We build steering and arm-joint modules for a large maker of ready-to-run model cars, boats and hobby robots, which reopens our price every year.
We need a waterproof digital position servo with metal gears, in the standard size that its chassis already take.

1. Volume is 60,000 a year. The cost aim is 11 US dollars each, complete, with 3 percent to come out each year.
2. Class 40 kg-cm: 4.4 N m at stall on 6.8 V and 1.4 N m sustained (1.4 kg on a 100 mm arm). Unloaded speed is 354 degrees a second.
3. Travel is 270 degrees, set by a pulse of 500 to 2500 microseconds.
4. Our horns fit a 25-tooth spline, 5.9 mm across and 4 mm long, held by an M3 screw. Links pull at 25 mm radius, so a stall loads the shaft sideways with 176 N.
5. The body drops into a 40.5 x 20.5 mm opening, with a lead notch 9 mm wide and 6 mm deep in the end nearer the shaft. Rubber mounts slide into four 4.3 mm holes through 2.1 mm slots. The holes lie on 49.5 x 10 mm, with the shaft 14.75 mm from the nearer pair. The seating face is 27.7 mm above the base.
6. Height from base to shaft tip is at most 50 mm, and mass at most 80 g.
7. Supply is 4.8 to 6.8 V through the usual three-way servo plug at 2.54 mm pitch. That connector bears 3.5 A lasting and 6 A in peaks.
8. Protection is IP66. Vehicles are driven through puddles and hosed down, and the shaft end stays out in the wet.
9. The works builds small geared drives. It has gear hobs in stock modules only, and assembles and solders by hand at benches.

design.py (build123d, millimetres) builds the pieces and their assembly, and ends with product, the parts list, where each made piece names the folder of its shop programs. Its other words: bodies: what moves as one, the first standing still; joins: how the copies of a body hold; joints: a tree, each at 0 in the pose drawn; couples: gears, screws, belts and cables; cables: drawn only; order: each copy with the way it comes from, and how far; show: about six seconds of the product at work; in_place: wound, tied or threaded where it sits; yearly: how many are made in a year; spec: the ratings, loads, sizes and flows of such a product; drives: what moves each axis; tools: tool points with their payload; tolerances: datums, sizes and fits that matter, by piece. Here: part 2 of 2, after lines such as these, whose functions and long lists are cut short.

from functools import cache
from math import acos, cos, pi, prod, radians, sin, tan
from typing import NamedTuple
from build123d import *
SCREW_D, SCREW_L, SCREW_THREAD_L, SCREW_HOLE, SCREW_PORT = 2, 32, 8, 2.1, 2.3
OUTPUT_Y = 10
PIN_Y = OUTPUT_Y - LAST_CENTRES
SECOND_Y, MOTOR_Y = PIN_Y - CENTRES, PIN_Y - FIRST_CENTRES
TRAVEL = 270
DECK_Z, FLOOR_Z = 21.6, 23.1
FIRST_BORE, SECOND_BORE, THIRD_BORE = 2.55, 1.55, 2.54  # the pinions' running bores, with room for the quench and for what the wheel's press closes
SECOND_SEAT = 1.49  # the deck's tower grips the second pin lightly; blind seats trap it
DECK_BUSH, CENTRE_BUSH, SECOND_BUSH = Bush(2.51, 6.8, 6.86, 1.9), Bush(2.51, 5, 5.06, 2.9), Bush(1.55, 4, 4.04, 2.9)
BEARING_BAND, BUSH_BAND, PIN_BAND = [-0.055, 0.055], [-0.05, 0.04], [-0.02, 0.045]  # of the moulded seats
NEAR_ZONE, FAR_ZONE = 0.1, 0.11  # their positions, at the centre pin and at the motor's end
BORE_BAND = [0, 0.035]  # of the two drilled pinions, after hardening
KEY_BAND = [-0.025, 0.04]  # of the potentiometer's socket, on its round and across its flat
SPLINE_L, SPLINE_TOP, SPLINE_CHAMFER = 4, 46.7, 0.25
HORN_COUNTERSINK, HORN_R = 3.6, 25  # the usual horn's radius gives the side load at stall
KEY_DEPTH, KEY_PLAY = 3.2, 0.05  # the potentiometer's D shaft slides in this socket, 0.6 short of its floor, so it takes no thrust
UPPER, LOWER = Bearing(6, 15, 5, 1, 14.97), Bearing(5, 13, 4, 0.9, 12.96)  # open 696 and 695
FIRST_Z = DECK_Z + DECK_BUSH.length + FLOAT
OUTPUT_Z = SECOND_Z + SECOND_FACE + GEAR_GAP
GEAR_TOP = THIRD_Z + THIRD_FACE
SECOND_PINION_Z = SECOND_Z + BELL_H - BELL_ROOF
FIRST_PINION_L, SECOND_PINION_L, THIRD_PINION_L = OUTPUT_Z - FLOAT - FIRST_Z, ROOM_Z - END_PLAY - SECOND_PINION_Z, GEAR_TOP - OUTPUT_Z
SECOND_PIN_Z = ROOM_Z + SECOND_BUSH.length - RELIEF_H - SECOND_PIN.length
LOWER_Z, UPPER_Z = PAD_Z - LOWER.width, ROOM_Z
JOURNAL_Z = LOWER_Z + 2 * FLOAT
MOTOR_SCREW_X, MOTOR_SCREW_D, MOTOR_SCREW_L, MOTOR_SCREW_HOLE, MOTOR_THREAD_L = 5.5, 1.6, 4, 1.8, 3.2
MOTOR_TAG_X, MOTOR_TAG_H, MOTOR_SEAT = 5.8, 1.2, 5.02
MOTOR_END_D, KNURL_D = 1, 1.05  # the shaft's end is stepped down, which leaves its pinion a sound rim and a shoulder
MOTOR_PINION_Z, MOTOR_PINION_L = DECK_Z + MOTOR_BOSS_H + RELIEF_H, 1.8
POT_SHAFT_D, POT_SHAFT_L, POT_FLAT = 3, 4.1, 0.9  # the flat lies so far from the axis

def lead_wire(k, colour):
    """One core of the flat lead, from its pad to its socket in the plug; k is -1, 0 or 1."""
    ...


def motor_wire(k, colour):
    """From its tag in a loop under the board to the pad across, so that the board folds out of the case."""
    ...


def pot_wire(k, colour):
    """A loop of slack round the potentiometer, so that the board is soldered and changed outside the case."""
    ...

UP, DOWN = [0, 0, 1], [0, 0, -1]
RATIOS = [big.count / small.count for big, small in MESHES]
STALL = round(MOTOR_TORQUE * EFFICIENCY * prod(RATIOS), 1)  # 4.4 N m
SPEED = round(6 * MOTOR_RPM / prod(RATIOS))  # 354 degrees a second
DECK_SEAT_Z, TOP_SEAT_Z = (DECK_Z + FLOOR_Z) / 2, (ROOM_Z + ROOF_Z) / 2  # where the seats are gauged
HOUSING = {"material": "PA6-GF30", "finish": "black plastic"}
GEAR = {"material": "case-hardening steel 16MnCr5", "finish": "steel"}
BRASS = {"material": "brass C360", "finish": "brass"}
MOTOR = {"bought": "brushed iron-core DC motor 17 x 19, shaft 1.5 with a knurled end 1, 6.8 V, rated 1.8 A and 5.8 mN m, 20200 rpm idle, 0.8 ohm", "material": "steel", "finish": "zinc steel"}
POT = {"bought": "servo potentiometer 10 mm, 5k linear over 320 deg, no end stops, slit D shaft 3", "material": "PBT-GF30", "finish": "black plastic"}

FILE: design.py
UPPER_BEARING = {"bought": "open ball bearing 696, 6 x 15 x 5, static rating at least 550 N", "material": "bearing steel 100Cr6", "finish": "steel"}
LOWER_BEARING = {"bought": "open ball bearing 695, 5 x 13 x 4", "material": "bearing steel 100Cr6", "finish": "steel"}
PIN = {"material": "hardened steel, 60 HRC", "finish": "ground steel"}
RING = {"material": "rubber NBR", "finish": "black rubber"}

product = {
    "name": "DS3240 MG waterproof digital servo, 270 degrees",
    "yearly": 60000,
    "pieces": {
        "Top cover": {"folder": "top_cover", **HOUSING},
        "Deck": {"folder": "deck", **HOUSING},
        "Bottom cover": {"folder": "bottom_cover", **HOUSING},
        "Middle case": {"folder": "middle_case", "material": "aluminium 6063-T6", "finish": "#d8203c anodised aluminium"},
        "Label": {"folder": "label", "material": "PET", "finish": "#f03030 plastic"},
        "Grommet": {"folder": "grommet", **RING},
        "Case ring": {"folder": "case_ring", **RING},
        "Motor pinion": {"folder": "motor_pinion", "material": "alloy steel 42CrMo4", "finish": "steel"},
        "First wheel": {"folder": "first_wheel", **GEAR},
        "First pinion": {"folder": "first_pinion", **GEAR},
        "Second wheel": {"folder": "second_wheel", **GEAR},
        "Second pinion": {"folder": "second_pinion", **GEAR},
        "Third wheel": {"folder": "third_wheel", **GEAR},
        "Third pinion": {"folder": "third_pinion", **GEAR},
        "Output gear": {"folder": "output_gear", "material": "stainless steel 420", "finish": "stainless steel"},
        "Deck bush": {"folder": "deck_bush", **BRASS},
        "Centre bush": {"folder": "centre_bush", **BRASS},
        "Second bush": {"folder": "second_bush", **BRASS},
        "Control board": {"folder": "control_board", "material": "FR4", "finish": "green plastic"},
        "Motor": {**MOTOR, "grams": 18.5, "threads": [
            {"male": False, "d": MOTOR_SCREW_D, "pitch": 0.35, "from": [x, 0, 0], "to": [x, 0, -MOTOR_THREAD_L]} for x in (-MOTOR_SCREW_X, MOTOR_SCREW_X)]},
        "Motor shaft": {**MOTOR, "grams": 0.3},
        "Potentiometer": {**POT, "grams": 1.2},
        "Potentiometer shaft": {**POT, "grams": 0.2},
        "Upper bearing inner ring": {**UPPER_BEARING, "grams": 1.0},
        "Upper bearing outer ring": {**UPPER_BEARING, "grams": 2.8},
        "Lower bearing inner ring": {**LOWER_BEARING, "grams": 0.6},
        "Lower bearing outer ring": {**LOWER_BEARING, "grams": 1.6},
        "Centre pin": {"bought": "hardened dowel pin 2.5 x 16, steel, ISO 8734", **PIN},
        "Second pin": {"bought": "hardened dowel pin 1.5 x 12, steel, ISO 8734", **PIN},
        "Motor screw": {"bought": f"ISO7045 M{MOTOR_SCREW_D}x{MOTOR_SCREW_L}"},
        "Case screw": {"bought": "thread-forming pan head screw 2 x 32, cross recess, black stainless", "material": "stainless steel 304", "finish": "blackened steel", "threads": [
            {"male": True, "d": SCREW_D, "pitch": -0.6, "from": [0, 0, SCREW_THREAD_L - SCREW_L], "to": [0, 0, -SCREW_L]}]},
        "Shaft ring": {"bought": "O-ring 5.8 x 1 NBR", **RING},
        "Screw ring": {"bought": "O-ring 2 x 0.6 NBR", **RING},
        "Plug": {"bought": "JR servo plug for supply and signal, 6.8 V, 3.5 A and 6 A peak, 3 crimped sockets at 2.54 mm", "material": "PA6", "finish": "black plastic", "grams": 0.5},
        "Lead tie": {"bought": "twist tie, white", "material": "PVC", "finish": "white plastic", "grams": 0.1},
    },
    "bodies": {
        "case": ["Middle case-1"],
        "output": ["Output gear-1", "Upper bearing inner ring-1", "Lower bearing inner ring-1", "Potentiometer shaft-1"],
        "third gear": ["Third wheel-1", "Third pinion-1"],
        "second gear": ["Second wheel-1", "Second pinion-1"],
        "first gear": ["First wheel-1", "First pinion-1"],
        "rotor": ["Motor shaft-1", "Motor pinion-1"],
    },
    "joins": [
        ["Motor pinion-1", "Motor shaft-1", "press"],
        *[[f"{n} wheel-1", f"{n} pinion-1", "press"] for n in ("First", "Second", "Third")],
        ["Deck bush-1", "Deck-1", "press"], ["Centre bush-1", "Top cover-1", "press"], ["Second bush-1", "Top cover-1", "press"],
        ["Second pin-1", "Deck-1", "press"],
        ["Upper bearing outer ring-1", "Top cover-1", "press"], ["Lower bearing outer ring-1", "Deck-1", "press"],
        ["Potentiometer-1", "Deck-1", "glue"], ["Motor-1", "Middle case-1", "glue"], ["Label-1", "Top cover-1", "glue"],
    ],
    "joints": [
        {"name": "output", "type": "hinge", "on": "case", "moves": "output", "at": [0, OUTPUT_Y, UPPER_Z], "axis": UP, "range": [-TRAVEL / 2, TRAVEL / 2]},
        {"name": "third gear", "type": "hinge", "on": "case", "moves": "third gear", "at": [0, PIN_Y, GEAR_TOP], "axis": UP},
        {"name": "second gear", "type": "hinge", "on": "case", "moves": "second gear", "at": [0, SECOND_Y, GEAR_TOP], "axis": UP},
        {"name": "first gear", "type": "hinge", "on": "case", "moves": "first gear", "at": [0, PIN_Y, FIRST_Z], "axis": UP},
        {"name": "rotor", "type": "hinge", "on": "case", "moves": "rotor", "at": [0, MOTOR_Y, DECK_Z], "axis": UP},
    ],
    "couples": [
        {"follows": "third gear", "drive": "output", "ratio": -RATIOS[0], "between": ["Third pinion-1", "Output gear-1"]},
        {"follows": "second gear", "drive": "third gear", "ratio": -RATIOS[1], "between": ["Second pinion-1", "Third wheel-1"]},
        {"follows": "first gear", "drive": "second gear", "ratio": -RATIOS[2], "between": ["First pinion-1", "Second wheel-1"]},
        {"follows": "rotor", "drive": "first gear", "ratio": -RATIOS[3], "between": ["Motor pinion-1", "First wheel-1"]},
    ],
    # The range is the controller's; nothing stops the output, so a knock on the horn only turns the motor.
    "drives": [{"joint": "output", "by": ["Motor-1", "Motor shaft-1"], "rated": 1.4, "peak": STALL, "speed": SPEED, "brake": False}],
    "tools": [{"on": "Output gear-1", "at": [0, OUTPUT_Y, SPLINE_TOP], "payload_kg": 1.4}],
    # Supply: 4.8 to 6.8 V from the host, through the red and black cores (22 AWG) to J1. The host fuses and cuts it; there is no stop circuit.
    # Current limit: U1's comparator reads the 10 milliohm shunt R7 and ends each 20 kHz pulse at 5.7 A (trimmed at the final test).
    # If a pulse starts above the limit, as on a reversal at speed, U1 opens the whole bridge for that period.
    # At stall that is a duty of 68 %: 5.7 A in the motor and at the plug's crest, 3.9 A from the supply on average.
    # A regulator takes no current back, so suppressor D1 holds the supply under 12 V while the motor brakes or lowers a load.
    # Heat: the motor is bedded in the aluminium case; U1 lowers the limit after 2 s of stall, and from 70 C at thermistor R8 beside the motor.
    # 3.3 V, 10 mA, from regulator U2: microcontroller U1 and the potentiometer.
    # Position pulse: white core to J1, then through 1k to U1's timer input.
    # Motor: bridge Q1 to Q4, switched synchronously with gate drivers U3 and U4, pads M1, two 24 AWG wires. Potentiometer: pads RV1, three 30 AWG wires, wiper to U1's converter.
    # If the potentiometer's signal fails, U1 shorts the motor's leads through the bridge, which brakes it.
    "cables": [
        lead_wire(-1, "white"), lead_wire(0, "red"), lead_wire(1, "black"),
        motor_wire(0, "red"), motor_wire(1, "black"),
        pot_wire(0, "green"), pot_wire(1, "yellow"), pot_wire(2, "red"),
    ],
    "order": [
        *[{"group": f"{n.lower()} gear", "steps": [{"put": [f"{n} wheel-1"]}, {"put": [f"{n} pinion-1"], "from": way, "travel": 10}]}
          for n, way in (("First", UP), ("Second", UP), ("Third", DOWN))],
        {"group": "motor", "steps": [{"put": ["Motor-1", "Motor shaft-1"]}, {"put": ["Motor pinion-1"], "from": UP, "travel": 5}]},
        {"group": "deck", "steps": [
            {"put": ["Deck-1"]},
            {"put": ["Deck bush-1"], "from": UP, "travel": 10},
            {"put": ["Second pin-1"], "from": UP, "travel": 6},
            {"put": ["Lower bearing outer ring-1", "Lower bearing inner ring-1"], "from": UP, "travel": 12},
            {"put": ["@motor"], "from": DOWN, "travel": 10},
            {"put": ["Motor screw-1", "Motor screw-2"], "from": UP, "travel": 12},
            {"put": ["Potentiometer-1", "Potentiometer shaft-1"], "from": DOWN, "travel": 15},  # with its three wires soldered on
            {"put": ["@first gear"], "path": [[0, 0.5, 0], [0, 0, 16]]},
            {"put": ["Centre pin-1"], "from": UP, "travel": 12},
            {"put": ["@second gear"], "from": UP, "travel": 15}]},
        {"group": "top", "steps": [{"put": ["Top cover-1"]}, {"put": ["Centre bush-1", "Second bush-1"], "from": DOWN, "travel": 13}]},
        {"put": ["Middle case-1"]},
        {"put": ["@deck"], "from": UP, "travel": 30},
        {"put": ["Case ring-2"], "from": UP, "travel": 15},
        {"put": ["Output gear-1"], "from": UP, "travel": 20},
        {"put": ["@third gear"], "from": UP, "travel": 20},
        {"put": ["Upper bearing outer ring-1", "Upper bearing inner ring-1"], "from": UP, "travel": 13},
        {"put": ["Shaft ring-1"], "from": UP, "travel": 8},  # greased, over a thin sleeve on the spline, and in sight
        {"put": ["@top"], "from": UP, "travel": 22},
        {"put": ["Case ring-1"], "from": DOWN, "travel": 8},
        {"put": ["Control board-1"], "from": DOWN, "travel": 10},  # soldered beside the case, on the slack of the five inner wires
        {"put": ["Grommet-1"], "from": DOWN, "travel": 10},  # it hangs on the lead and comes with the board
        {"put": ["Bottom cover-1"], "from": DOWN, "travel": 10},  # no wire is tied to it: its notch slides over the grommet
        {"put": [f"Screw ring-{k}" for k in (1, 2, 3, 4)], "from": DOWN, "travel": 5},
        {"put": [f"Case screw-{k}" for k in (1, 2, 3, 4)], "from": DOWN, "travel": 35},
        {"put": ["Label-1"], "from": UP, "travel": 10},
        {"put": ["Plug-1"], "from": [0, 1, 0], "travel": 10},  # the lead comes with it crimped on
        {"put": ["Lead tie-1"], "in_place": "tied"},
    ],
    "show": [
        {"move": {"output": TRAVEL / 2}, "seconds": 1.2}, {"move": {"output": -TRAVEL / 2}, "seconds": 2.2},
        {"move": {"output": 60}, "seconds": 1.4}, {"move": {"output": 0}, "seconds": 1},
    ],
    # The gear pins' seats are placed from the output's bearing; the moulds are corrected to them at first article.
    "tolerances": {
        "Deck": {"features": [
            {"at": [0, OUTPUT_Y, DECK_Z], "d": LOWER.seat, "size": BEARING_BAND},
            {"at": [0, PIN_Y, DECK_SEAT_Z], "d": DECK_BUSH.seat, "size": BUSH_BAND, "position": NEAR_ZONE},
            {"at": [0, SECOND_Y, (SECOND_PIN_Z + SECOND_PINION_Z) / 2], "d": SECOND_SEAT, "size": PIN_BAND, "position": FAR_ZONE},
            {"at": [0, MOTOR_Y, DECK_SEAT_Z], "d": MOTOR_SEAT, "position": FAR_ZONE}]},
        "Top cover": {"features": [
            {"at": [0, OUTPUT_Y, TOP_SEAT_Z], "d": UPPER.seat, "size": BEARING_BAND},
            {"at": [0, PIN_Y, TOP_SEAT_Z], "d": CENTRE_BUSH.seat, "size": BUSH_BAND, "position": NEAR_ZONE},
            {"at": [0, SECOND_Y, TOP_SEAT_Z], "d": SECOND_BUSH.seat, "size": BUSH_BAND, "position": FAR_ZONE}]},
        "Motor pinion": {"features": [{"at": [0, 0, MOTOR_PINION_L / 2], "d": MOTOR_END_D, "size": BORE_BAND}]},
        "Second pinion": {"features": [{"at": [0, 0, SECOND_PINION_L / 2], "d": SECOND_BORE, "size": BORE_BAND}]},
        "Output gear": {"features": [{"at": [0, 0, JOURNAL_Z - OUTPUT_Z + KEY_DEPTH / 2], "d": POT_SHAFT_D + KEY_PLAY, "size": KEY_BAND}]},
    },
    "spec": {
        "grams": 79,
        "volts": 6.8,
        "ip": 66,
        "mates": [["Output gear-1", "M3"]],
        "loads": [{"joint": "output", "newton_metres": STALL},
                  {"on": "Output gear-1", "newtons": round(1000 * STALL / HORN_R), "way": [1, 0, 0], "at": [0, OUTPUT_Y, SPLINE_TOP - SPLINE_L / 2]}],
    },
}
